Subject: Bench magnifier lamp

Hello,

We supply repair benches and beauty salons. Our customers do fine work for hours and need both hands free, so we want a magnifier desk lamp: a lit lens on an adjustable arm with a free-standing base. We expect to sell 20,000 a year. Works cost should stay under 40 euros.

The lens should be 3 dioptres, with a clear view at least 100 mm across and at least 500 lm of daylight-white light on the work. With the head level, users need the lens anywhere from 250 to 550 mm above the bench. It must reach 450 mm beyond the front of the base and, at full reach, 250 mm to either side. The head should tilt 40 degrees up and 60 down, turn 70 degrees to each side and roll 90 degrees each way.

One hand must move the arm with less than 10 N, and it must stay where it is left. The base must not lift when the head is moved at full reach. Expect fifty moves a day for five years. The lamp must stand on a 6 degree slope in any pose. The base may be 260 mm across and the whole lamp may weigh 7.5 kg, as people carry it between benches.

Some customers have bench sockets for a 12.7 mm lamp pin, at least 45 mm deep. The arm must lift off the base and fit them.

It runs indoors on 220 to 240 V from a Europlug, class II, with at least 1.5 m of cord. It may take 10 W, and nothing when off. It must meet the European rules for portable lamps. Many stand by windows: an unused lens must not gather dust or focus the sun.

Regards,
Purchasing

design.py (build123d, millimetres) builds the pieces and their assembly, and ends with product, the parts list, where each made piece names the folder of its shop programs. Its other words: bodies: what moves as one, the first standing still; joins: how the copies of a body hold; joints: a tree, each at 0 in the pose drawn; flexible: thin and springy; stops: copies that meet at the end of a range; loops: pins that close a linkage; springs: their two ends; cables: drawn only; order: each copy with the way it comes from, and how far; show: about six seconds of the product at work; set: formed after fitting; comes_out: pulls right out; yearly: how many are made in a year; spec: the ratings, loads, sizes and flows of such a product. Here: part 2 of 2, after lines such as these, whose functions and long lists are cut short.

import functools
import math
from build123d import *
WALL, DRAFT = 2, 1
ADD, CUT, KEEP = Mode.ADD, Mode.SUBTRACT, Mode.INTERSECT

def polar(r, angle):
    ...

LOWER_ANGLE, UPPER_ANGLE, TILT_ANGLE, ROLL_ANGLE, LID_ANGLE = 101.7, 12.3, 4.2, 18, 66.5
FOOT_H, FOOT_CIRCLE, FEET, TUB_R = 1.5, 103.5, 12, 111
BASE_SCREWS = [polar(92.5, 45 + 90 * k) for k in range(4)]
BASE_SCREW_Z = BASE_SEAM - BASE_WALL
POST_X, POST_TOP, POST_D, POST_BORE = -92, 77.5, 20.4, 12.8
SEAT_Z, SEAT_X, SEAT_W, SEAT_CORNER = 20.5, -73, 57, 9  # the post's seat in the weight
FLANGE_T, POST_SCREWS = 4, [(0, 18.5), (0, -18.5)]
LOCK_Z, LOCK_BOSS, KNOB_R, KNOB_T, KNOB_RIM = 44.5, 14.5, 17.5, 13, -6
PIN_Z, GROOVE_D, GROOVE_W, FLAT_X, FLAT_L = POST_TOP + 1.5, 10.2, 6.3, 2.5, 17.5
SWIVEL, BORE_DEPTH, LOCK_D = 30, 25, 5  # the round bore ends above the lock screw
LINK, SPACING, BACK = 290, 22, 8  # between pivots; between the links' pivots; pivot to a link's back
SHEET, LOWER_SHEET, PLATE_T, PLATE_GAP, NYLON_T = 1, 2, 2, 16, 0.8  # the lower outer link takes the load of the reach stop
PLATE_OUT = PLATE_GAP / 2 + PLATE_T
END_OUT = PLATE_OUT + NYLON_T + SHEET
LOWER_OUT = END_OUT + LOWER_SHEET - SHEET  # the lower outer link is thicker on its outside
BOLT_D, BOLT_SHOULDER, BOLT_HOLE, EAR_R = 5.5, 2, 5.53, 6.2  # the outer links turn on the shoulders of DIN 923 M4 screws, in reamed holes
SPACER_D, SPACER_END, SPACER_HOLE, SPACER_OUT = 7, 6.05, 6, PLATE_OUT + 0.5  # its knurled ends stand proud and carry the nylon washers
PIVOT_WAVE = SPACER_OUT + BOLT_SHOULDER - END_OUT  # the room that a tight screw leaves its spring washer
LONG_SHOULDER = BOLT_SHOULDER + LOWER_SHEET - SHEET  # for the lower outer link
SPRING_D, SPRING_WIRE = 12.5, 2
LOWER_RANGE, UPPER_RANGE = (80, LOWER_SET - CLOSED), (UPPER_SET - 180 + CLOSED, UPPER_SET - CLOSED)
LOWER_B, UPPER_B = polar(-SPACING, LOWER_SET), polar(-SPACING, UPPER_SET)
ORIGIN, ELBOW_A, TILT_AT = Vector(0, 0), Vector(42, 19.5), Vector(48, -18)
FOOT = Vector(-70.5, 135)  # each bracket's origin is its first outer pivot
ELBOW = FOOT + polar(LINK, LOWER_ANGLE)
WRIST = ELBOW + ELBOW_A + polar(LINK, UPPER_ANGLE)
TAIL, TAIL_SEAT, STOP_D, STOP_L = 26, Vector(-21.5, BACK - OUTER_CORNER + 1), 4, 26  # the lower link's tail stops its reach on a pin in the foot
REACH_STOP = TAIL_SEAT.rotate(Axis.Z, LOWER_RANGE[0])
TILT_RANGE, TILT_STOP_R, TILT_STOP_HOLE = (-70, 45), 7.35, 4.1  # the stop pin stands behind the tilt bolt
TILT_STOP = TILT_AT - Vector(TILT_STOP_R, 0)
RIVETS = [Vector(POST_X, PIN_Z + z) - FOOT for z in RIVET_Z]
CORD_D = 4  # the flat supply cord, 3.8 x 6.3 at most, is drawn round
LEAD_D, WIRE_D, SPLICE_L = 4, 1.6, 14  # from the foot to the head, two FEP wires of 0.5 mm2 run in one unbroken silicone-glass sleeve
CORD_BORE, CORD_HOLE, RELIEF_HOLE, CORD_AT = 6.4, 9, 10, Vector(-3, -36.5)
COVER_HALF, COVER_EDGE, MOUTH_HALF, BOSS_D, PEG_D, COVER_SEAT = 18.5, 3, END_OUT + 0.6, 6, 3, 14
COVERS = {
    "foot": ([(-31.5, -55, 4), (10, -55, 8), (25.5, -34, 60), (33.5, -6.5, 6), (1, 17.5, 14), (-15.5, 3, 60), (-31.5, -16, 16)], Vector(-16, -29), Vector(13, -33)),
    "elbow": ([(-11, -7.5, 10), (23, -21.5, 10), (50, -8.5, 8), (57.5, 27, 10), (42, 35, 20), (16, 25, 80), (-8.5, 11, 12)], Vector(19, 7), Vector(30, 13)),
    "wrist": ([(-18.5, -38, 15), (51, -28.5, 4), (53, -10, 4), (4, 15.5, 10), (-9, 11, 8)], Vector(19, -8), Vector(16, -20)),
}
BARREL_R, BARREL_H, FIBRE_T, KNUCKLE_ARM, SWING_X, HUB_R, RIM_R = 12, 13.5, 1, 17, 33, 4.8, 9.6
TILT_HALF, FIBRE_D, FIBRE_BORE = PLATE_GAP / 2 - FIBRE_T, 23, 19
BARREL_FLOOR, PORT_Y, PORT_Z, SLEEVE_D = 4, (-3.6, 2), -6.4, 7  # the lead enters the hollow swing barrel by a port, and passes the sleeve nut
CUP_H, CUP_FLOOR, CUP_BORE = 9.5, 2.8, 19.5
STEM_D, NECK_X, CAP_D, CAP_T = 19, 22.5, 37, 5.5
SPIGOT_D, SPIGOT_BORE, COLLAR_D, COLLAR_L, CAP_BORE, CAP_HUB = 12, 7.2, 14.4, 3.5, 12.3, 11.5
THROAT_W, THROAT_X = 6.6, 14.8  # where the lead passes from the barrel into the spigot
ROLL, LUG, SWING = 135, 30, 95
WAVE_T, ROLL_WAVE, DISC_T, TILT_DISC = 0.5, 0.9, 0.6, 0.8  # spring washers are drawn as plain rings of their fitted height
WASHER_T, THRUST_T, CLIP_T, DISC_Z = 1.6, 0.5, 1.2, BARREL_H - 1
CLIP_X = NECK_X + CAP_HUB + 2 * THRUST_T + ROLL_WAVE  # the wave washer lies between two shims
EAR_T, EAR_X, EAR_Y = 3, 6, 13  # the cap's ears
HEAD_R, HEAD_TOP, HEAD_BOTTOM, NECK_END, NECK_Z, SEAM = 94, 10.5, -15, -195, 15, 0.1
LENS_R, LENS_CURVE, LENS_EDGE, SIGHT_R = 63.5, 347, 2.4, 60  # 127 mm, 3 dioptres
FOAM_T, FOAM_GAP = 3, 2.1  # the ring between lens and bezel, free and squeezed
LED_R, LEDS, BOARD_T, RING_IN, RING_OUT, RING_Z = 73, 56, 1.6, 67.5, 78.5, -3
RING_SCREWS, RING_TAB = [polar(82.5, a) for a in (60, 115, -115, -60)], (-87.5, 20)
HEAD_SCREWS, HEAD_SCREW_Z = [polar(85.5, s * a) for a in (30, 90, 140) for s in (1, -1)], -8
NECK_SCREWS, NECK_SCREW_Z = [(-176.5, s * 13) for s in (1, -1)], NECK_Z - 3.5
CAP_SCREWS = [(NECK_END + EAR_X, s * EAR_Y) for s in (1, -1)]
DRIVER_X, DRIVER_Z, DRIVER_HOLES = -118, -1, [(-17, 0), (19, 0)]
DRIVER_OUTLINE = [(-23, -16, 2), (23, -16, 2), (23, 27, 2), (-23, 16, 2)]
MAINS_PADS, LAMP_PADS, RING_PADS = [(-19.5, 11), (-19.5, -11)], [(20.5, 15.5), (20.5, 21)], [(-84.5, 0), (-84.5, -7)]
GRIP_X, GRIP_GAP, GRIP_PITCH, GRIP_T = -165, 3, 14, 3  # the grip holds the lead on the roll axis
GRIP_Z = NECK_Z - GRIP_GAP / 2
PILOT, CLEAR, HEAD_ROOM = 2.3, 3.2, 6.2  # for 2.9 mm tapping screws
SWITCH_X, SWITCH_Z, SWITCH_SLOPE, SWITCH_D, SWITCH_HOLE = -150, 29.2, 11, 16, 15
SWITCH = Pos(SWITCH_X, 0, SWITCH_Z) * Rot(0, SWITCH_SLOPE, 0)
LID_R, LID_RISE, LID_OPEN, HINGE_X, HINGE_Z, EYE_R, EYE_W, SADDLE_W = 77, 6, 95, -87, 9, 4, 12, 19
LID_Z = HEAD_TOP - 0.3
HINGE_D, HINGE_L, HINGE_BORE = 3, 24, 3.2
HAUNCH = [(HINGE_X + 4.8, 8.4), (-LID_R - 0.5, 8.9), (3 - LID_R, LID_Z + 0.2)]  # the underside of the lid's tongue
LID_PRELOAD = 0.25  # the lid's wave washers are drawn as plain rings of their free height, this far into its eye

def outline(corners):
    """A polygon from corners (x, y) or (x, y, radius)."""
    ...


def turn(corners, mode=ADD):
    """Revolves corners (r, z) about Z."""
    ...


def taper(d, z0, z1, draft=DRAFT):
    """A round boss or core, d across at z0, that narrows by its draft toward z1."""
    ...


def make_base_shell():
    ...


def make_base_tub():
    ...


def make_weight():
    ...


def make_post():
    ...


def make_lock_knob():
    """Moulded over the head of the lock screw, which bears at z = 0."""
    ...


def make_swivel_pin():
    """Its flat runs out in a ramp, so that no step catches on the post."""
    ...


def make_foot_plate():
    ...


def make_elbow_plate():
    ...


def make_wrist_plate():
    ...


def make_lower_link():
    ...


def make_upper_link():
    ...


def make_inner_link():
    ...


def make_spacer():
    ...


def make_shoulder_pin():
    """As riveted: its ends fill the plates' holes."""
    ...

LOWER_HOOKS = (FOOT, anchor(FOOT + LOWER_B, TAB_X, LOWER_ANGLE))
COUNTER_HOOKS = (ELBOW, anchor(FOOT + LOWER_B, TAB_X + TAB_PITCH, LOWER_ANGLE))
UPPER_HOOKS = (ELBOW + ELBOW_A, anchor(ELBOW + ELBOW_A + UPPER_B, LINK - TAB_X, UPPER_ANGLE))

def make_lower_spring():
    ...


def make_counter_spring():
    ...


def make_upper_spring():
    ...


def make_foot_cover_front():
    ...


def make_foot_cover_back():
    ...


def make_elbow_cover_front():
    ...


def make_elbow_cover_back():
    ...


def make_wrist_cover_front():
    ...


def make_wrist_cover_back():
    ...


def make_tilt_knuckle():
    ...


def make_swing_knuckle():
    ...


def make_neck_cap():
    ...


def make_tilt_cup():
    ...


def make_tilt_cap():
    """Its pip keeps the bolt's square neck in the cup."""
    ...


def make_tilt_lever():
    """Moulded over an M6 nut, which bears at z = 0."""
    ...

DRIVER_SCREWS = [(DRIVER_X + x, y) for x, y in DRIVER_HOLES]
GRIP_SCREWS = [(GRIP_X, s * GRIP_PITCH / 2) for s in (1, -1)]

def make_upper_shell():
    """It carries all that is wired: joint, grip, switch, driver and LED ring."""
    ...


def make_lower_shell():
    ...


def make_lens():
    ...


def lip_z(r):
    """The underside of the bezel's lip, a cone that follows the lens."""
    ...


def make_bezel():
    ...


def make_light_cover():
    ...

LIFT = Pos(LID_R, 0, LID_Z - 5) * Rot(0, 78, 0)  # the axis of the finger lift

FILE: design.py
@functools.cache
def lid_body(inset=0):
    with BuildPart() as body:
        with BuildSketch(Plane.XZ):
            with BuildLine():
                rim = (LID_R - 0.1 - inset, LID_Z + 2.6 - inset)
                TangentArc((0, LID_Z + LID_RISE - inset), rim, tangent=(1, 0))
                Polyline(rim, (LID_R - inset, LID_Z - inset), (0, LID_Z - inset), (0, LID_Z + LID_RISE - inset))
            make_face()
        revolve()
        with Locations(LIFT):
            add(taper(24 - 2 * inset, -30, 5, 0))
        add(taper(2 * LID_R + 8 * (inset > 0) + 0.01, LID_Z - inset, LID_Z + 15), mode=KEEP)
    return body.part

def make_lid():
    with BuildPart() as lid:
        add(lid_body())
        with BuildSketch(Plane.XZ):
            with Locations((HINGE_X, HINGE_Z)):
                Circle(EYE_R)
            add(outline([(HINGE_X, HAUNCH[0][1]), *HAUNCH, (4 - LID_R, LID_Z + 0.2), (4 - LID_R, HINGE_Z + EYE_R), (HINGE_X, HINGE_Z + EYE_R)]))
            with Locations((HINGE_X, HINGE_Z)):
                Circle(HINGE_BORE / 2, mode=CUT)
        extrude(amount=EYE_W / 2, both=True)
        add(lid_body(WALL), mode=CUT)
    return lid.part


def make_led_ring():
    with BuildPart() as board:
        with BuildSketch() as sketch:
            Circle(RING_OUT)
            with Locations(*RING_SCREWS):
                Circle(4.5)
            with Locations((RING_TAB[0], 0)):
                RectangleRounded(15, RING_TAB[1], 2, align=(Align.MIN, Align.CENTER))
            fillet(sketch.vertices().filter_by(lambda v: abs(v.Y) > 1 and abs(Vector(v).length - RING_OUT) < 0.01), 1.5)
            Circle(RING_IN, mode=CUT)
            with Locations(*RING_SCREWS):
                Circle(CLEAR / 2, mode=CUT)
        extrude(amount=BOARD_T)
    return board.part


def make_driver():
    with BuildPart() as board:
        with BuildSketch():
            add(outline(DRIVER_OUTLINE))
            with Locations(*DRIVER_HOLES):
                Circle(CLEAR / 2, mode=CUT)
            with Locations(*MAINS_PADS):
                Circle(0.7, mode=CUT)
        extrude(amount=BOARD_T)
    return board.part


def make_cord_grip():
    with BuildPart() as grip:
        with BuildSketch():
            SlotCenterToCenter(GRIP_PITCH, 7, rotation=90)
        extrude(amount=GRIP_T, taper=2)
        with GridLocations(0, GRIP_PITCH, 1, 2):
            add(taper(CLEAR, 0, GRIP_T, -DRAFT), mode=CUT)
    return grip.part


# ---- Bought parts

def ring(bore, d, t):
    with BuildPart() as part:
        turn([(bore / 2, 0), (d / 2, 0), (d / 2, t), (bore / 2, t)])
    return part.part


def hexagon(flats, h, bore=0):
    with BuildPart() as part:
        with BuildSketch():
            RegularPolygon(flats / 2, 6, major_radius=False)
            if bore:
                Circle(bore / 2, mode=CUT)
        extrude(amount=h)
    return part.part


def screw(d, length, head, high, key=0, point=0):
    """A round-headed screw with a socket of the key's size, or a cross recess."""
    with BuildPart() as part:
        turn([(0, -length), (0.1 * d if point else 0.4 * d, -length), (d / 2, (point or 0.1 * d) - length), (d / 2, 0), (head / 2, 0), (head / 2, high * (0.25 if key else 0.5)), (head * 0.3, high, high / 2), (0, high)])
        with BuildSketch(Plane.XY.offset(high)):
            if key:
                RegularPolygon(key / 2, 6, major_radius=False)
            else:
                Rectangle(d, d / 4)
                Rectangle(d / 4, d)
        extrude(amount=-0.6 * high, mode=CUT)
    return part.part


def tapping(d, length):
    return screw(d, length, round(1.9 * d, 1), round(0.83 * d, 1), point=0.8 * d)


def make_lock_screw():
    with BuildPart() as part:
        add(hexagon(8, 3.5))
        turn([(0, 0), (LOCK_D / 2, 0), (LOCK_D / 2, -29.4), (LOCK_D / 2 - 0.6, -30), (0, -30)])
    return part.part


def make_pivot_bolt(shoulder=BOLT_SHOULDER):
    """DIN 923 M4. Its shoulder seats on the spacer."""
    with BuildPart() as part:
        turn([(0, 2.4), (4.25, 2.4, 0.8), (4.25, 0), (BOLT_D / 2, 0), (BOLT_D / 2, -shoulder), (2, -shoulder), (2, -shoulder - 5.5), (1.5, -shoulder - 6), (0, -shoulder - 6)])
        with Locations((0, 0, 2.4)):
            Box(10, 1, 2.4, mode=CUT)
    return part.part


def make_rivet():
    """Named by its grip, as set. It is bought 26 long."""
    with BuildPart() as part:
        half = [(0, 2.4), (2, 2.1, 2), (3.5, 0), (2, 0)]
        turn(half + [(r, -2 * PLATE_OUT - z, *rest) for r, z, *rest in reversed(half)])
    return part.part


def make_tilt_bolt():
    with BuildPart() as part:
        turn([(0, 3.4), (4.5, 3, 8), (8, 0.8), (8, 0), (3, 0), (3, -34.4), (2.4, -35), (0, -35)])
        with BuildSketch():
            RectangleRounded(6.4, 6.4, 0.8)
        extrude(amount=-3.8)
    return part.part


def make_sleeve_nut():
    with BuildPart() as part:
        turn([(0, 3.8), (4, 3.4, 6), (7, 1), (7, 0), (SLEEVE_D / 2, 0), (SLEEVE_D / 2, -25), (2.5, -25), (2.5, 0.5), (0, 0.5)])
        with Locations((0, 0, 1.6)):
            add(hexagon(4, 3), mode=CUT)
    return part.part


def make_clip():
    with BuildPart() as part:
        add(ring(10, 20, CLIP_T))
        with Locations((10, 0)):
            Box(20, 8.4, 5, mode=CUT)
    return part.part


def make_foot():
    with BuildPart() as part:
        add(taper(12, 0, -FOOT_H, 25))
    return part.part


def make_grommet():
    with BuildPart() as part:
        turn([(CORD_BORE / 2, -1.5), (6, -1.5, 1), (6, 0), (CORD_HOLE / 2, 0), (CORD_HOLE / 2, WALL), (6, WALL), (6, WALL + 1.5, 1), (CORD_BORE / 2, WALL + 1.5)])
    return part.part


def make_strain_relief():
    """Its two jaws, closed on the cord, are drawn as one ring"""
    r = RELIEF_HOLE / 2
    with BuildPart() as part:
        turn([(CORD_D / 2, -2.5), (r + 1, -2.5, 0.8), (r + 1, 0), (r, 0), (r, PLATE_T), (r + 0.5, PLATE_T), (r - 0.6, PLATE_T + 4), (CORD_D / 2, PLATE_T + 4)])
    return part.part


def make_lens_ring():
    r = SIGHT_R + 0.5
    with BuildPart() as part:
        turn([(r, lip_z(r)), (LENS_R, lip_z(LENS_R)), (LENS_R, lip_z(LENS_R) - FOAM_T), (r, lip_z(r) - FOAM_T)])
    return part.part


def make_switch():
    with BuildPart() as part:
        turn([(0, -12), (7.1, -12), (7.1, 0), (SWITCH_D / 2, 0), (SWITCH_D / 2 - 0.4, 1.2), (6.5, 1.2), (6.5, -4), (0, -4)])
        for s in (1, -1):  # latches
            extrude(Plane.YZ * outline([(s * 6.6, -8), (s * 8.2, -WALL - 0.4), (s * 8.2, -WALL), (s * 6.6, -WALL)]), 1.5, both=True)
        with Locations((0, 0, -14.5)), GridLocations(0, 6, 1, 2):
            Box(2.8, 0.5, 5)
    return part.part


def make_rocker():
    with BuildPart() as part:
        Sphere(6.4)
        extrude(Plane.YZ * outline([(-8, -2.4), (8, -2.4), (8, 3.2), (0, 1.8, 12), (-8, 1.5)]), 8, both=True, mode=KEEP)
    return part.part


def make_plug():
    """Europlug, EN 50075."""
    with BuildPart() as part:
        extrude(Plane.YZ * outline([(-17.6, 6.9), (-11, 0), (11, 0), (17.6, 6.9), (11, 13.7), (-11, 13.7)]), -20)
        with Locations(Plane.YZ.location * Pos(0, 6.9)):
            add(taper(13, -20, -42, 7))
            with GridLocations(18, 0, 2, 1):
                add(taper(4, 0, 19, 0))
    return part.part


# ---- Places

def side(point, z=0, angle=0):
    """A place on the arm; z is toward the viewer."""
    return Location(Plane.XZ) * Pos(point.X, point.Y, z) * Rot(0, 0, angle)


def at(place, *point):
    return [round(v, 3) for v in (place * Pos(*point or (0, 0, 0))).position]


def way(place, *direction):
    return [round(v, 5) for v in (place * Pos(*direction)).position - place.position]


def hooked(hooks):
    along = hooks[1] - hooks[0]
    return side(hooks[0], 0, math.degrees(math.atan2(along.Y, along.X))) * Rot(0, 90, 0) * Rot(0, 0, 90) * Pos(0, 0, -(SPACER_D + SPRING_WIRE) / 2)


FLIP = Rot(180, 0, 0)
BOLTS = [FOOT, ELBOW, ELBOW + ELBOW_A, WRIST]
AXLES = [FOOT + LOWER_B, ELBOW + LOWER_B, ELBOW + ELBOW_A + UPPER_B, WRIST + UPPER_B]
PLATE_Z = (PLATE_GAP / 2, -PLATE_OUT)
TILT_AXIS = WRIST + TILT_AT
LOCK = Pos(POST_X - GROOVE_D / 2 - 30, 0, LOCK_Z) * Rot(0, -90, 0) * Rot(0, 0, 15)
TILT = Pos(TILT_AXIS.X, 0, TILT_AXIS.Y) * Rot(0, -TILT_ANGLE, 0)
SWINGS = TILT * Pos(SWING_X, 0, 0)
NECK = SWINGS * Pos(NECK_X, 0, 0) * Rot(ROLL_ANGLE, 0, 0)
HEAD = NECK * Pos(-NECK_END, 0, -NECK_Z)
HINGE = HEAD * Pos(HINGE_X, 0, HINGE_Z)
AXIAL = Location(Plane.YZ)
CUP_BACK = side(TILT_AXIS, -PLATE_OUT - CUP_FLOOR, -83) * FLIP
LEVER = CUP_BACK * Pos(0, 0, WASHER_T + 2 * TILT_DISC)
SPLICES = [side(FOOT + Vector(1.5, -30), z) * Rot(-90, 0, 0) for z in (3, -3)]
PLUG = Pos(10, 142.5, 0)  # it lies behind the base

if __name__ == "__main__":
    foot_plate, elbow_plate, wrist_plate, inner_link, axle, cup = make_foot_plate(), make_elbow_plate(), make_wrist_plate(), make_inner_link(), make_shoulder_pin(), make_tilt_cup()
    foot, rivet, base_screw, post_screw = make_foot(), make_rivet(), tapping(3.5, 13), screw(5, 12, 9.5, 3.7)
    bolt, long_bolt, spacer, nylon, wave = make_pivot_bolt(), make_pivot_bolt(LONG_SHOULDER), make_spacer(), ring(SPACER_HOLE, 10, NYLON_T), ring(5.6, 9.5, PIVOT_WAVE)
    fibre, shim, disc, splice = ring(FIBRE_BORE, FIBRE_D, FIBRE_T), ring(12.2, 18, THRUST_T), ring(6.2, 12.5, TILT_DISC), ring(WIRE_D, 4.6, SPLICE_L)
    cover_screw, head_screw, short_screw = (tapping(2.9, length) for length in (22, 13, 9.5))
    assembly = Compound(children=[
        Location() * make_weight(),  # Weight-1
        Location() * make_base_shell(),  # Base shell-1
        Location() * make_base_tub(),  # Base tub-1

        *[Pos(p.X, p.Y, BASE_SCREW_Z) * FLIP * base_screw for p in BASE_SCREWS],  # Base screw
        *[Pos(0, 0, FOOT_H) * Pos(polar(FOOT_CIRCLE, 360 / FEET * k)) * foot for k in range(FEET)],  # Rubber foot
        Pos(POST_X, 0, 0) * make_post(),  # Post-1
        *[Pos(POST_X + x, y, SEAT_Z + FLANGE_T) * post_screw for x, y in POST_SCREWS],  # Post screw

        Pos(POST_X, 0, POST_TOP) * ring(13, 20, PIN_Z - POST_TOP),  # Swivel washer-1
        LOCK * make_lock_screw(),  # Lock screw-1
        LOCK * make_lock_knob(),  # Lock knob-1
        Pos(POST_X, 0, PIN_Z) * make_swivel_pin(),  # Swivel pin-1
        *[side(FOOT + p, PLATE_OUT) * rivet for p in RIVETS],  # Rivet
        *[side(FOOT, z) * foot_plate for z in PLATE_Z],  # Foot plate
        *[side(ELBOW, z) * elbow_plate for z in PLATE_Z],  # Elbow plate
        *[side(WRIST, z) * wrist_plate for z in PLATE_Z],  # Wrist plate
        side(FOOT, 0, LOWER_ANGLE) * make_lower_link(),  # Lower link-1
        side(ELBOW + ELBOW_A, 0, UPPER_ANGLE) * make_upper_link(),  # Upper link-1
        side(FOOT + LOWER_B, 0, LOWER_ANGLE) * inner_link,  # Inner link-1
        side(WRIST + UPPER_B, 0, UPPER_ANGLE) * Rot(0, 180, 0) * inner_link,  # Inner link-2
        hooked(LOWER_HOOKS) * make_lower_spring(),  # Lower spring-1
        hooked(COUNTER_HOOKS) * make_counter_spring(),  # Counter spring-1
        hooked(UPPER_HOOKS) * make_upper_spring(),  # Upper spring-1
        *[side(p) * axle for p in AXLES],  # Shoulder pin
        *[side(p) * spacer for p in BOLTS],  # Spacer
        side(FOOT + REACH_STOP, -STOP_L / 2) * ring(2.4, STOP_D, STOP_L),  # Reach pin-1
        *[side(p, z) * nylon for p in BOLTS for z in (PLATE_OUT, -PLATE_OUT - NYLON_T)],  # Nylon washer
        *[side(p) * face * Pos(0, 0, out) * wave for p, out in zip(BOLTS, (LOWER_OUT, LOWER_OUT, END_OUT, END_OUT)) for face in (Pos(), FLIP)],  # Pivot wave washer
        *[side(p) * face * Pos(0, 0, LOWER_OUT + PIVOT_WAVE) * long_bolt for p in BOLTS[:2] for face in (Pos(), FLIP)],  # Long pivot bolt
        *[side(p) * face * Pos(0, 0, END_OUT + PIVOT_WAVE) * bolt for p in BOLTS[2:] for face in (Pos(), FLIP)],  # Pivot bolt
        side(FOOT) * make_foot_cover_front(),  # Foot cover front-1
        side(FOOT) * make_foot_cover_back(),  # Foot cover back-1
        side(ELBOW) * make_elbow_cover_front(),  # Elbow cover front-1
        side(ELBOW) * make_elbow_cover_back(),  # Elbow cover back-1
        side(WRIST) * make_wrist_cover_front(),  # Wrist cover front-1
        side(WRIST) * make_wrist_cover_back(),  # Wrist cover back-1
        side(FOOT + COVERS["foot"][1], COVER_SEAT, 30) * cover_screw,  # Cover screw-1
        side(ELBOW + COVERS["elbow"][1], -COVER_SEAT) * FLIP * cover_screw,  # Cover screw-2
        side(WRIST + COVERS["wrist"][1], -COVER_SEAT) * FLIP * cover_screw,  # Cover screw-3
        side(FOOT + CORD_AT, -COVER_HALF) * make_grommet(),  # Grommet-1
        side(FOOT + CORD_AT, -PLATE_OUT) * make_strain_relief(),  # Strain relief-1
        *[place * splice for place in SPLICES],  # Splice
        side(TILT_AXIS, PLATE_OUT) * cup,  # Tilt cup-1
        side(TILT_AXIS, -PLATE_OUT) * FLIP * cup,  # Tilt cup-2
        side(TILT_AXIS, PLATE_OUT + CUP_FLOOR) * make_tilt_bolt(),  # Tilt bolt-1
        side(TILT_AXIS, PLATE_OUT + CUP_H) * make_tilt_cap(),  # Tilt cap-1
        side(WRIST + TILT_STOP, PLATE_OUT + CUP_FLOOR - 10) * taper(STOP_D, 0, 10, 0),  # Tilt pin-1
        CUP_BACK * ring(6.4, 12, WASHER_T),  # Tilt washer-1
        *[CUP_BACK * Pos(0, 0, WASHER_T + k * TILT_DISC) * disc for k in (0, 1)],  # Tilt spring
        LEVER * hexagon(10, 5.2, 6),  # Tilt nut-1
        LEVER * make_tilt_lever(),  # Tilt lever-1
        side(TILT_AXIS, TILT_HALF) * fibre,  # Friction ring-1
        side(TILT_AXIS, -PLATE_GAP / 2) * ring(6.4, FIBRE_D, FIBRE_T),  # Friction washer-1
        SWINGS * Pos(0, 0, -FIBRE_T) * fibre,  # Swing washer-1
        TILT * make_tilt_knuckle(),  # Tilt knuckle-1
        SWINGS * make_swing_knuckle(),  # Swing knuckle-1
        SWINGS * AXIAL * Pos(0, 0, THROAT_X + 1) * ring(5, 6.5, 25),  # Lead bush-1
        SWINGS * Pos(0, 0, -BARREL_H) * FLIP * make_sleeve_nut(),  # Sleeve nut-1
        SWINGS * Pos(0, 0, DISC_Z) * ring(5.2, 12, DISC_T),  # Disc spring-1
        SWINGS * Pos(0, 0, DISC_Z + DISC_T) * screw(5, 10, 9.5, 2.75, 3),  # Swing screw-1
        NECK * AXIAL * make_neck_cap(),  # Neck cap-1
        *[NECK * AXIAL * Pos(0, 0, CAP_HUB + z) * shim for z in (0, THRUST_T + ROLL_WAVE)],  # Roll washer
        NECK * AXIAL * Pos(0, 0, CAP_HUB + THRUST_T) * ring(12.4, 18, ROLL_WAVE),  # Roll wave washer-1
        SWINGS * AXIAL * Pos(0, 0, CLIP_X) * make_clip(),  # Roll clip-1
        HEAD * make_upper_shell(),  # Upper shell-1
        HEAD * make_lower_shell(),  # Lower shell-1
        *[HEAD * Pos(p.X, p.Y, HEAD_SCREW_Z) * FLIP * head_screw for p in HEAD_SCREWS],  # Head screw
        *[HEAD * Pos(x, y, NECK_SCREW_Z) * FLIP * head_screw for x, y in NECK_SCREWS],  # Head screw
        HEAD * make_bezel(),  # Bezel-1
        HEAD * make_lens_ring(),  # Lens ring-1
        HEAD * make_lens(),  # Lens-1
        HEAD * make_light_cover(),  # Light cover-1
        HEAD * Pos(0, 0, RING_Z) * FLIP * make_led_ring(),  # LED ring-1
        HEAD * Pos(DRIVER_X, 0, DRIVER_Z) * make_driver(),  # Driver-1
        *[HEAD * Pos(p.X, p.Y, RING_Z - BOARD_T) * FLIP * short_screw for p in RING_SCREWS],  # Board screw
        *[HEAD * Pos(x, y, DRIVER_Z) * FLIP * short_screw for x, y in DRIVER_SCREWS],  # Driver screw
        HEAD * Pos(GRIP_X, 0, GRIP_Z) * FLIP * make_cord_grip(),  # Cord grip-1
        *[HEAD * Pos(x, y, GRIP_Z - GRIP_T) * FLIP * short_screw for x, y in GRIP_SCREWS],  # Grip screw
        *[HEAD * Pos(x, y, NECK_Z - EAR_T / 2) * FLIP * short_screw for x, y in CAP_SCREWS],  # Cap screw
        HEAD * SWITCH * make_switch(),  # Switch-1
        HEAD * SWITCH * make_rocker(),  # Rocker-1
        HINGE * Rot(0, -LID_ANGLE, 0) * Pos(-HINGE_X, 0, -HINGE_Z) * make_lid(),  # Lid-1
        HINGE * Rot(90, 0, 0) * Pos(0, 0, -HINGE_L / 2) * taper(HINGE_D, 0, HINGE_L, 0),  # Hinge pin-1
        *[HINGE * Rot(s * 90, 0, 0) * Pos(0, 0, EYE_W / 2 - LID_PRELOAD) * ring(3.2, 7, WAVE_T + LID_PRELOAD) for s in (1, -1)],  # Lid wave washer
        PLUG * make_plug(),  # Plug-1
    ])

WHITE = "#f1f1ef plastic"


def made(material, finish, *names):
    return {n: {"folder": n.lower().replace(" ", "_"), "material": material, "finish": finish} for n in names}


def copies(name, *numbers):
    return [f"{name}-{n}" for n in numbers]


def one(*names):
    return [f"{name}-1" for name in names]


PIVOT_BOLTS = [*copies("Long pivot bolt", 1, 2, 3, 4), *copies("Pivot bolt", 1, 2, 3, 4)]  # two for each spacer


def pivot(n):
    return [f"Spacer-{n}", *(f"{name}-{k}" for name in ("Nylon washer", "Pivot wave washer") for k in (2 * n - 1, 2 * n)), *PIVOT_BOLTS[2 * n - 2:2 * n]]


def hinge(name, on, moves, place, axis, limits=None, pose=0, **more):
    return {"name": name, "type": "hinge", "on": on, "moves": moves, "at": at(place), "axis": axis, **({"range": [round(v - pose, 1) for v in limits]} if limits else {}), **more}


def put(names, direction=None, travel=40, **more):
    return {"put": names, **({"from": direction, "travel": travel} if direction else {}), **more}


def cable(d, colour, *points):
    """points: body, place, and a point and a direction in that place."""
    return {"d": d, "finish": f"{colour} plastic", "through": [[body, at(place, *point), way(place, *direction)] for body, place, point, direction in points]}


def wire(colour, *points):
    return cable(WIRE_D, colour, *(("head", HEAD, *p) for p in points))


def driver_pad(pad):
    return (DRIVER_X + pad[0], pad[1], DRIVER_Z + BOARD_T)


CORD_END, LEAD_START = ("foot", side(FOOT + CORD_AT), (0, 0, -2), (0, 0, 1)), ("foot", side(FOOT), (5, -11, 0), (1, 1, 0))
LEAD_END = (GRIP_X + 5, 0, NECK_Z)
FRONT, BEHIND, UP, DOWN = [0, -1, 0], [0, 1, 0], [0, 0, 1], [0, 0, -1]
ABOVE, BELOW, AHEAD = way(HEAD, 0, 0, 1), way(HEAD, 0, 0, -1), way(TILT, 1, 0, 0)
LOWER_INNER, UPPER_INNER = side(AXLES[0], 0, LOWER_ANGLE), side(AXLES[2], 0, UPPER_ANGLE)

product = {
    "name": "LED magnifier desk lamp",
    "yearly": 20000,
    "pieces": {
        **made("ABS", WHITE, "Base shell", "Base tub", "Lock knob", "Tilt cap", *[f"{j} cover {s}" for j in ("Foot", "Elbow", "Wrist") for s in ("front", "back")]),
        **made("PC-ABS V0", WHITE, "Upper shell", "Lower shell", "Bezel", "Cord grip"),
        **made("PC", WHITE, "Lid"),
        **made("PA6-GF30", WHITE, "Tilt lever"),
        **made("PC V0", "clear", "Light cover"),
        **made("cast iron", "black paint", "Weight"),
        **made("aluminium A380", "#f1f1ef paint", "Post"),
        **made("zinc", "chrome", "Tilt knuckle", "Swing knuckle", "Neck cap", "Tilt cup"),
        **made("structural steel S355", "#f1f1ef paint", "Lower link", "Upper link", "Inner link"),
        **made("structural steel S355", "zinc steel", "Foot plate", "Elbow plate", "Wrist plate"),
        **made("cold-heading steel C10C", "zinc steel", "Swivel pin", "Spacer"),
        "Shoulder pin": {"folder": "shoulder_pin", "material": "cold-heading steel C10C", "finish": "zinc steel", "set": True},
        **made("spring steel", "blackened steel", "Lower spring", "Counter spring", "Upper spring"),
        **made("FR4", "white plastic", "LED ring"),
        **made("FR4", "green plastic", "Driver"),
        **{name: {"bought": size} for name, size in {
            "Base screw": "TAPPING 3.5x13", "Head screw": "TAPPING 2.9x13", "Board screw": "TAPPING 2.9x9.5", "Driver screw": "TAPPING 2.9x9.5",
            "Grip screw": "TAPPING 2.9x9.5", "Cap screw": "TAPPING 2.9x9.5", "Post screw": "ISO7045 M5x12",
            "Lock screw": "ISO4017 M5x30", "Rivet": "RIVET 4x20", "Tilt nut": "ISO4032 M6", "Tilt washer": "ISO7089 M6", "Tilt pin": "ISO2338 4x10",
            "Roll clip": "DIN6799 10", "Hinge pin": "ISO2338 3x24", "Rubber foot": "FOOT 12x1.5"}.items()},
        "Cover screw": {"bought": "TAPPING 2.9x22", "finish": "blackened steel"},
        "Swing screw": {"bought": "ISO7380 M5x10", "finish": "chrome"},
        **{name: {"bought": f"slotted shoulder screw DIN 923 M4 x {shoulder}", "material": "steel", "finish": "zinc steel",
                  "threads": [{"male": True, "d": 4, "pitch": 0.7, "from": [0, 0, -shoulder], "to": [0, 0, -shoulder - 6]}]}
           for name, shoulder in (("Long pivot bolt", LONG_SHOULDER), ("Pivot bolt", BOLT_SHOULDER))},
        "Pivot wave washer": {"bought": "curved spring washer 5.6 x 9.5 x 0.5, 1.1 high when free, 110 N at 0.7", "material": "spring steel", "finish": "blackened steel"},
        "Nylon washer": {"bought": "nylon washer 6 x 10 x 0.8", "material": "PA6", "finish": "white plastic"},
        "Reach pin": {"bought": "spring pin ISO 8752 4 x 26", "material": "spring steel", "finish": "blackened steel"},
        "Swivel washer": {"bought": "nylon washer 13 x 20 x 1.5", "material": "PA6", "finish": "black plastic"},
        **{name: {"bought": f"friction-lining washer {bore} x 23 x 1, friction 0.45", "material": "phenolic laminate", "finish": "grey plastic"} for name, bore in (("Friction washer", 6.4), ("Friction ring", FIBRE_BORE))},
        "Tilt spring": {"bought": "disc spring DIN 2093 A 12.5 x 6.2 x 0.7, 1.0 high when free, 600 N at 0.8", "material": "spring steel", "finish": "steel"},  # the two face each other
        "Swing washer": {"bought": "fibre washer 19 x 23 x 1", "material": "phenolic laminate", "finish": "grey plastic"},
        "Disc spring": {"bought": "disc spring 12 x 5.2 x 0.6, 500 N", "material": "spring steel", "finish": "steel"},
        "Lid wave washer": {"bought": "wave washer 3.2 x 7 x 0.2, 0.75 high when free, 90 N at 0.5", "material": "spring steel", "finish": "blackened steel", "flexible": True},
        "Roll wave washer": {"bought": "wave washer 12.4 x 18 x 0.4, 1.3 high when free, 180 N at 0.9", "material": "spring steel", "finish": "blackened steel"},
        "Roll washer": {"bought": "shim washer DIN 988 12 x 18 x 0.5", "material": "steel", "finish": "steel"},
        "Tilt bolt": {"bought": "carriage bolt DIN 603 M6 x 35", "material": "steel", "finish": "zinc steel", "threads": [{"male": True, "d": 6, "pitch": 1, "from": [0, 0, -17], "to": [0, 0, -35]}]},
        "Sleeve nut": {"bought": "mushroom-head sleeve nut M5 x 25", "material": "steel", "finish": "chrome", "threads": [{"male": False, "d": 5, "pitch": 0.8, "from": [0, 0, -25], "to": [0, 0, -12]}]},
        "Grommet": {"bought": "cable grommet 6.4 x 9 x 2", "material": "rubber", "finish": "white rubber"},
        "Strain relief": {"bought": "snap-in strain relief bush for flat cord H03VVH2-F 2 x 0.75, in a 10 mm hole", "material": "PA6", "finish": "white plastic"},
        "Lead bush": {"bought": "silicone sleeve 5 x 6.5 x 25", "material": "silicone", "finish": "white rubber"},
        "Splice": {"bought": "insulated crimp butt connector 0.5 to 1 mm2, 300 V, in heat-shrink sleeve", "material": "PA6", "finish": "clear"},
        "Lens ring": {"bought": "EPDM foam gasket 121 x 127 x 3", "material": "foam", "finish": "white rubber"},
        "Lens": {"bought": "biconvex glass lens 127 mm, 3 dioptres", "material": "glass", "finish": "clear", "grams": 260},
        **{name: {"bought": "round snap-in rocker switch for a 15 mm hole, 250 V 3 A", "material": "PA6", "finish": "black plastic"} for name in ("Switch", "Rocker")},
        "Plug": {"bought": "Europlug 250 V 2.5 A on 1.7 m of H03VVH2-F 2 x 0.75 cord, class II", "material": "PVC", "finish": "white plastic", "grams": 20},
    },
    "bodies": {  # each spring is listed with the link that it is hooked to, and each loose washer with its bolt
        "base": one("Weight"),
        "lock": one("Lock screw", "Lock knob"),
        "foot": [*one("Swivel pin", "Foot cover front", "Foot cover back", "Cover screw", "Grommet", "Strain relief", "Shoulder pin", "Reach pin"), *copies("Splice", 1, 2), *copies("Rivet", 1, 2), *copies("Foot plate", 1, 2), *pivot(1)],
        "lower link": one("Lower link"),
        "lower inner": one("Inner link", "Lower spring", "Counter spring"),
        "elbow": [*one("Elbow cover front", "Elbow cover back"), "Cover screw-2", *copies("Elbow plate", 1, 2), *copies("Shoulder pin", 2, 3), *pivot(2), *pivot(3)],
        "upper link": one("Upper link"),
        "upper inner": ["Inner link-2", "Upper spring-1"],
        "wrist": [*one("Wrist cover front", "Wrist cover back", "Tilt bolt", "Tilt cap", "Tilt washer", "Tilt pin", "Friction ring", "Friction washer"), "Cover screw-3", *copies("Wrist plate", 1, 2),
                  *copies("Tilt cup", 1, 2), *copies("Tilt spring", 1, 2), "Shoulder pin-4", *pivot(4)],
        "clamp": one("Tilt nut", "Tilt lever"),
        "knuckle": one("Tilt knuckle", "Sleeve nut", "Swing screw", "Swing washer", "Disc spring"),
        "stem": [*one("Swing knuckle", "Lead bush", "Roll clip", "Roll wave washer"), *copies("Roll washer", 1, 2)],
        "head": [*one("Neck cap", "Upper shell", "Lower shell", "Bezel", "Lens ring", "Lens", "Light cover", "LED ring", "Driver", "Cord grip", "Switch", "Hinge pin"),
                 *copies("Head screw", *range(1, 9)), *copies("Board screw", 1, 2, 3, 4), *copies("Driver screw", 1, 2),
                 *copies("Grip screw", 1, 2), *copies("Cap screw", 1, 2), *copies("Lid wave washer", 1, 2)],
        "lid": one("Lid"),
        "rocker": one("Rocker"),
    },

    "joins": [
        *[[foot, "Base tub-1", "glue"] for foot in copies("Rubber foot", *range(1, FEET + 1))],
        ["Lock knob-1", "Lock screw-1", "overmould"], ["Tilt lever-1", "Tilt nut-1", "overmould"], ["Tilt cap-1", "Tilt cup-1", "glue"],
        ["Switch-1", "Upper shell-1", "snap"], ["Grommet-1", "Foot cover back-1", "snap"], ["Roll clip-1", "Swing knuckle-1", "snap"],
        ["Strain relief-1", "Foot plate-2", "snap"], ["Lead bush-1", "Swing knuckle-1", "press"], *[["Reach pin-1", plate, "press"] for plate in copies("Foot plate", 1, 2)],
        *[[f"{name}-{n}", plate, join] for name, join in (("Spacer", "press"), ("Shoulder pin", "stake"))
          for n, joint in enumerate(("Foot", "Elbow", "Elbow", "Wrist"), 1) for plate in copies(f"{joint} plate", 1, 2)],
        ["Friction ring-1", "Wrist plate-1", "glue"], ["Friction washer-1", "Wrist plate-2", "glue"], ["Swing washer-1", "Tilt knuckle-1", "glue"],
        # These are thread locker, which a key can undo
        ["Swing screw-1", "Sleeve nut-1", "glue"], *[[screw, "Weight-1", "glue"] for screw in copies("Post screw", 1, 2)],
        *[[name, f"Spacer-{n // 2 + 1}", "glue"] for n, name in enumerate(PIVOT_BOLTS)],
    ],

    "joints": [
        {"name": "lock", "type": "screw", "on": "base", "moves": "lock", "at": at(LOCK), "axis": [-1, 0, 0], "pitch": 0.8, "range": [0, 4320], "comes_out": True},
        hinge("swivel", "base", "foot", Pos(POST_X, 0, PIN_Z), UP, (-SWIVEL, SWIVEL), after={"lock": 180}, holds_by=["Lock screw-1", "Swivel pin-1"]),
        hinge("reach", "foot", "lower link", side(FOOT), FRONT, LOWER_RANGE, LOWER_ANGLE, holds_by=["Nylon washer-1", "Lower link-1"]),
        hinge("lower inner", "foot", "lower inner", side(AXLES[0]), FRONT, LOWER_RANGE, LOWER_ANGLE),
        hinge("elbow", "lower link", "elbow", side(ELBOW), BEHIND, LOWER_RANGE, LOWER_ANGLE, holds_by=["Nylon washer-3", "Lower link-1"]),
        hinge("lift", "elbow", "upper link", side(BOLTS[2]), FRONT, UPPER_RANGE, UPPER_ANGLE, holds_by=["Nylon washer-5", "Upper link-1"]),
        hinge("upper inner", "elbow", "upper inner", side(AXLES[2]), FRONT, UPPER_RANGE, UPPER_ANGLE),
        hinge("wrist", "upper link", "wrist", side(WRIST), BEHIND, UPPER_RANGE, UPPER_ANGLE, holds_by=["Nylon washer-7", "Upper link-1"]),
        {"name": "clamp", "type": "screw", "on": "wrist", "moves": "clamp", "at": at(LEVER), "axis": BEHIND, "pitch": 1, "range": [0, 3600], "comes_out": True},
        hinge("tilt", "wrist", "knuckle", TILT, FRONT, TILT_RANGE, TILT_ANGLE, holds_by=["Friction ring-1", "Tilt knuckle-1"]),
        hinge("swing", "knuckle", "stem", SWINGS, way(TILT, 0, 0, 1), (-SWING, SWING), holds_by=["Swing washer-1", "Swing knuckle-1"]),
        hinge("roll", "stem", "head", NECK, AHEAD, (-ROLL, ROLL), ROLL_ANGLE, holds_by=["Roll washer-1", "Neck cap-1"]),
        hinge("lid", "head", "lid", HINGE, way(HEAD, 0, -1, 0), (0, LID_OPEN), LID_ANGLE, holds_by=["Lid wave washer-1", "Lid-1"]),
        hinge("switch", "head", "rocker", HEAD * SWITCH, way(HEAD * SWITCH, -1, 0, 0), (0, 14), holds_by=["Switch-1", "Rocker-1"]),
    ],
    "loops": [{"between": ["lower inner", "elbow"], "at": at(side(AXLES[1])), "axis": FRONT}, {"between": ["upper inner", "wrist"], "at": at(side(AXLES[3])), "axis": FRONT}],
    "springs": [
        {"copy": "Lower spring-1", "from": ["foot", at(side(LOWER_HOOKS[0]))], "to": ["lower inner", at(side(LOWER_HOOKS[1]))]},
        {"copy": "Counter spring-1", "from": ["elbow", at(side(COUNTER_HOOKS[0]))], "to": ["lower inner", at(side(COUNTER_HOOKS[1]))]},
        {"copy": "Upper spring-1", "from": ["elbow", at(side(UPPER_HOOKS[0]))], "to": ["upper inner", at(side(UPPER_HOOKS[1]))]},
    ],
    "stops": [{"joint": joint, "at": round(angle - pose, 1), "between": pair} for joint, limits, pose, pairs in [
        ("swivel", (-SWIVEL, SWIVEL), 0, [one("Swivel pin", "Post")] * 2),
        ("reach", LOWER_RANGE, LOWER_ANGLE, [["Lower link-1", "Reach pin-1"], ["Inner link-1", "Spacer-1"]]),
        ("lift", UPPER_RANGE, UPPER_ANGLE, [["Inner link-2", "Spacer-4"], ["Inner link-2", "Spacer-3"]]),
        ("tilt", TILT_RANGE, TILT_ANGLE, [["Tilt knuckle-1", "Tilt pin-1"]] * 2),
        ("swing", (-SWING, SWING), 0, [one("Swing knuckle", "Tilt knuckle")] * 2),
        ("roll", (-ROLL, ROLL), ROLL_ANGLE, [one("Neck cap", "Swing knuckle")] * 2),
        ("lid", (0, LID_OPEN), LID_ANGLE, [one("Lid", "Upper shell")] * 2)] for angle, pair in zip(limits, pairs)],
    "cables": [  # the cord is drawn shorter than its 1.7 m, and the lead without the slack that it has in each bracket
        cable(CORD_D, "white", ("base", PLUG, (-42, 0, 6.9), (-1, 0, 0)), ("base", Pos(), (-97.5, 105, 3), (-0.3, -1, 0)), ("base", Pos(), (-100.5, 74, 42), (0, -0.6, 1)),
              ("foot", Pos(), (-94.5, 48, 82), (0.5, -0.6, 1)), ("foot", side(FOOT + CORD_AT), (0, 0, -22), (0, 0, 1)), CORD_END),
        *[cable(WIRE_D, colour, CORD_END, *(("foot", place, (0, 0, z), (0, 0, 1)) for z in (0, SPLICE_L)), LEAD_START) for colour, place in zip(("brown", "blue"), SPLICES)],
        cable(LEAD_D, "white", LEAD_START, ("foot", side(FOOT), (11, -3, 0), (0.4, 1, 0)),
              ("lower inner", LOWER_INNER, (35, 0, 0), (1, -0.1, 0)), ("lower inner", LOWER_INNER, (LINK - 30, 0, 0), (1, 0.1, 0)),
              ("elbow", side(ELBOW), (12, -8, 0), (0.2, 1, 0)), ("elbow", side(ELBOW), (23, 0, 0), (1, 0.4, 0)), ("elbow", side(ELBOW), (43, 6, 0), (1, 0, 0)),
              ("upper inner", UPPER_INNER, (35, 0, 0), (1, -0.1, 0)), ("upper inner", UPPER_INNER, (LINK - 30, 0, 0), (1, 0.1, 0)),
              ("wrist", side(WRIST), (1, -12, 0), (1, 0.1, 0)), ("wrist", side(WRIST), (24, -19, -2), (1, -0.5, 0)),
              ("knuckle", TILT, (0, 3.5, -7.2), (1, 0, 0)), ("knuckle", TILT, (9, 3, -2.8), (1, -0.2, 0.3)), ("knuckle", TILT, (21, -0.8, -3.4), (1, -0.25, 0)),
              ("knuckle", SWINGS, (0, -5.8, -1), (1, 0, 0.4)), ("stem", SWINGS, (10.5, -0.9, 2.3), (1, 0.35, 0)), ("stem", SWINGS, (THROAT_X + 4, 0, 0.5), (1, 0, -0.1)),
              ("stem", SWINGS, (CLIP_X + 3, 0, 0), (1, 0, 0)), ("head", HEAD, (GRIP_X, 0, NECK_Z), (1, 0, 0)), ("head", HEAD, LEAD_END, (1, 0, 0))),
        wire("brown", (LEAD_END, (1, 0, -0.5)), (at(SWITCH, 0, -3, -17), (0, 0, 1))),
        wire("brown", (at(SWITCH, 0, 3, -17), (0, 0, -1)), (driver_pad(MAINS_PADS[0]), (0, 0, -1))),
        wire("blue", (LEAD_END, (1, -0.5, -1)), (driver_pad(MAINS_PADS[1]), (0, 0, -1))),
        *[wire(colour, ((*driver_pad(a)[:2], DRIVER_Z), (0.5, 0, -1)), ((*b, RING_Z), (0.5, 0, -1))) for colour, a, b in zip(("red", "black"), LAMP_PADS, RING_PADS)],
    ],
    # The lead is threaded through the head joint as that is built, and wired in the upper shell. With the head on, it is drawn through the links and spliced to
    # the cord; then the covers go on. The plug stands last here. Rivets are set and springs stretched and hooked at their steps, and knob and lever are moulded on
    "order": [
        put(one("Weight")), put(one("Post"), UP), put(copies("Post screw", 1, 2), UP), put(one("Base shell"), UP, 70), put(one("Base tub"), DOWN),
        put(copies("Base screw", 1, 2, 3, 4), DOWN), put(copies("Rubber foot", *range(1, FEET + 1)), DOWN), put(one("Swivel washer"), UP),
        {"group": "arm", "steps": [
            put(["Foot plate-2"]), put(one("Strain relief"), BEHIND), put(one("Swivel pin"), FRONT), put(one("Shoulder pin"), FRONT), put(one("Inner link"), FRONT),
            put(["Shoulder pin-2"], FRONT), put(["Elbow plate-2"], BEHIND), put(["Shoulder pin-3"], FRONT), put(["Inner link-2"], FRONT),
            put(["Shoulder pin-4"], FRONT), put(["Wrist plate-2"], BEHIND), put(copies("Spacer", 1, 2, 3, 4), FRONT), put(one("Friction washer", "Friction ring"), FRONT),
            put(one("Foot plate", "Elbow plate", "Wrist plate"), FRONT), put(copies("Rivet", 1, 2), FRONT),
            put(one("Lower spring", "Counter spring"), way(LOWER_INNER, 0, 1, 0)), put(one("Upper spring"), way(UPPER_INNER, 0, 1, 0)),
            put(copies("Nylon washer", 1, 3, 5, 7), FRONT), put(copies("Nylon washer", 2, 4, 6, 8), BEHIND),
            put(one("Lower link"), way(LOWER_INNER, 0, 1, 0)), put(one("Upper link"), way(UPPER_INNER, 0, 1, 0)),
            *[put(names[first::2], out) for names in (copies("Pivot wave washer", *range(1, 9)), PIVOT_BOLTS) for first, out in ((0, FRONT), (1, BEHIND))],
            put(one("Reach pin"), FRONT)]},
        put(["@arm"], UP, 70),
        {"group": "knob", "steps": [put(one("Lock screw")), put(one("Lock knob"), [-1, 0, 0])]}, put(["@knob"], [-1, 0, 0]),
        {"group": "joint", "steps": [
            put(one("Swing knuckle")), put(one("Lead bush"), AHEAD), put(one("Neck cap"), AHEAD),
            put(["Roll washer-1"], AHEAD), put(one("Roll wave washer"), AHEAD), put(["Roll washer-2"], AHEAD), put(one("Roll clip"), FRONT),
            *[put(one(name), way(TILT, 0, 0, -1)) for name in ("Swing washer", "Tilt knuckle", "Sleeve nut")], *[put(one(name), way(TILT, 0, 0, 1)) for name in ("Disc spring", "Swing screw")]]},
        {"group": "head", "steps": [
            put(one("Upper shell")), put(copies("Lid wave washer", 1, 2), ABOVE), put(one("Lid"), ABOVE),
            put(one("Hinge pin"), path=[way(HEAD, 0, HINGE_L + 1, 0), way(HEAD, 0, 0, -30)]), put(one("Switch", "Rocker"), way(HEAD * SWITCH, 0, 0, 1)),
            put(one("Bezel"), BELOW), put(one("Lens ring"), BELOW), put(one("Lens"), BELOW), put(one("LED ring"), BELOW), put(copies("Board screw", 1, 2, 3, 4), BELOW),
            put(["@joint"], BELOW, 60), put(copies("Cap screw", 1, 2), BELOW), put(one("Cord grip"), BELOW), put(copies("Grip screw", 1, 2), BELOW), put(one("Driver"), BELOW),
            put(copies("Driver screw", 1, 2), BELOW), put(one("Light cover"), BELOW), put(one("Lower shell"), BELOW, 60), put(copies("Head screw", *range(1, 9)), BELOW)]},
        put(["@head"], AHEAD), put(["Tilt cup-1"], FRONT), put(["Tilt cup-2"], BEHIND), put(one("Tilt pin"), FRONT), put(one("Tilt bolt"), FRONT, 50),
        put(copies("Splice", 1, 2), [1, 0, -1]), put(one("Foot cover back", "Elbow cover back", "Wrist cover back"), BEHIND), put(one("Grommet"), BEHIND),
        put(one("Foot cover front", "Elbow cover front", "Wrist cover front"), FRONT), put(one("Cover screw"), FRONT), put(copies("Cover screw", 2, 3), BEHIND),
        put(one("Tilt washer"), BEHIND), put(["Tilt spring-1"], BEHIND), put(["Tilt spring-2"], BEHIND),
        {"group": "lever", "steps": [put(one("Tilt nut")), put(one("Tilt lever"), BEHIND)]}, put(["@lever"], BEHIND), put(one("Tilt cap"), FRONT), put(one("Plug"), UP),
    ],
    "show": [
        {"move": {"lid": -LID_ANGLE}, "seconds": 0.7}, {"move": {"lid": 25}, "seconds": 0.9}, {"move": {"switch": 14}, "seconds": 0.3}, {"light": True, "seconds": 0.5},
        {"move": {"reach": -20, "lift": -50, "roll": -ROLL_ANGLE}, "seconds": 1.8}, {"move": {"swing": -25, "tilt": -15}, "seconds": 0.9},
        {"move": {"reach": 0, "lift": 0, "roll": 0, "swing": 0, "tilt": 0}, "seconds": 1.5},
    ],
    "spec": {"volts": 230, "watts": 8, "grams": 7000},
}
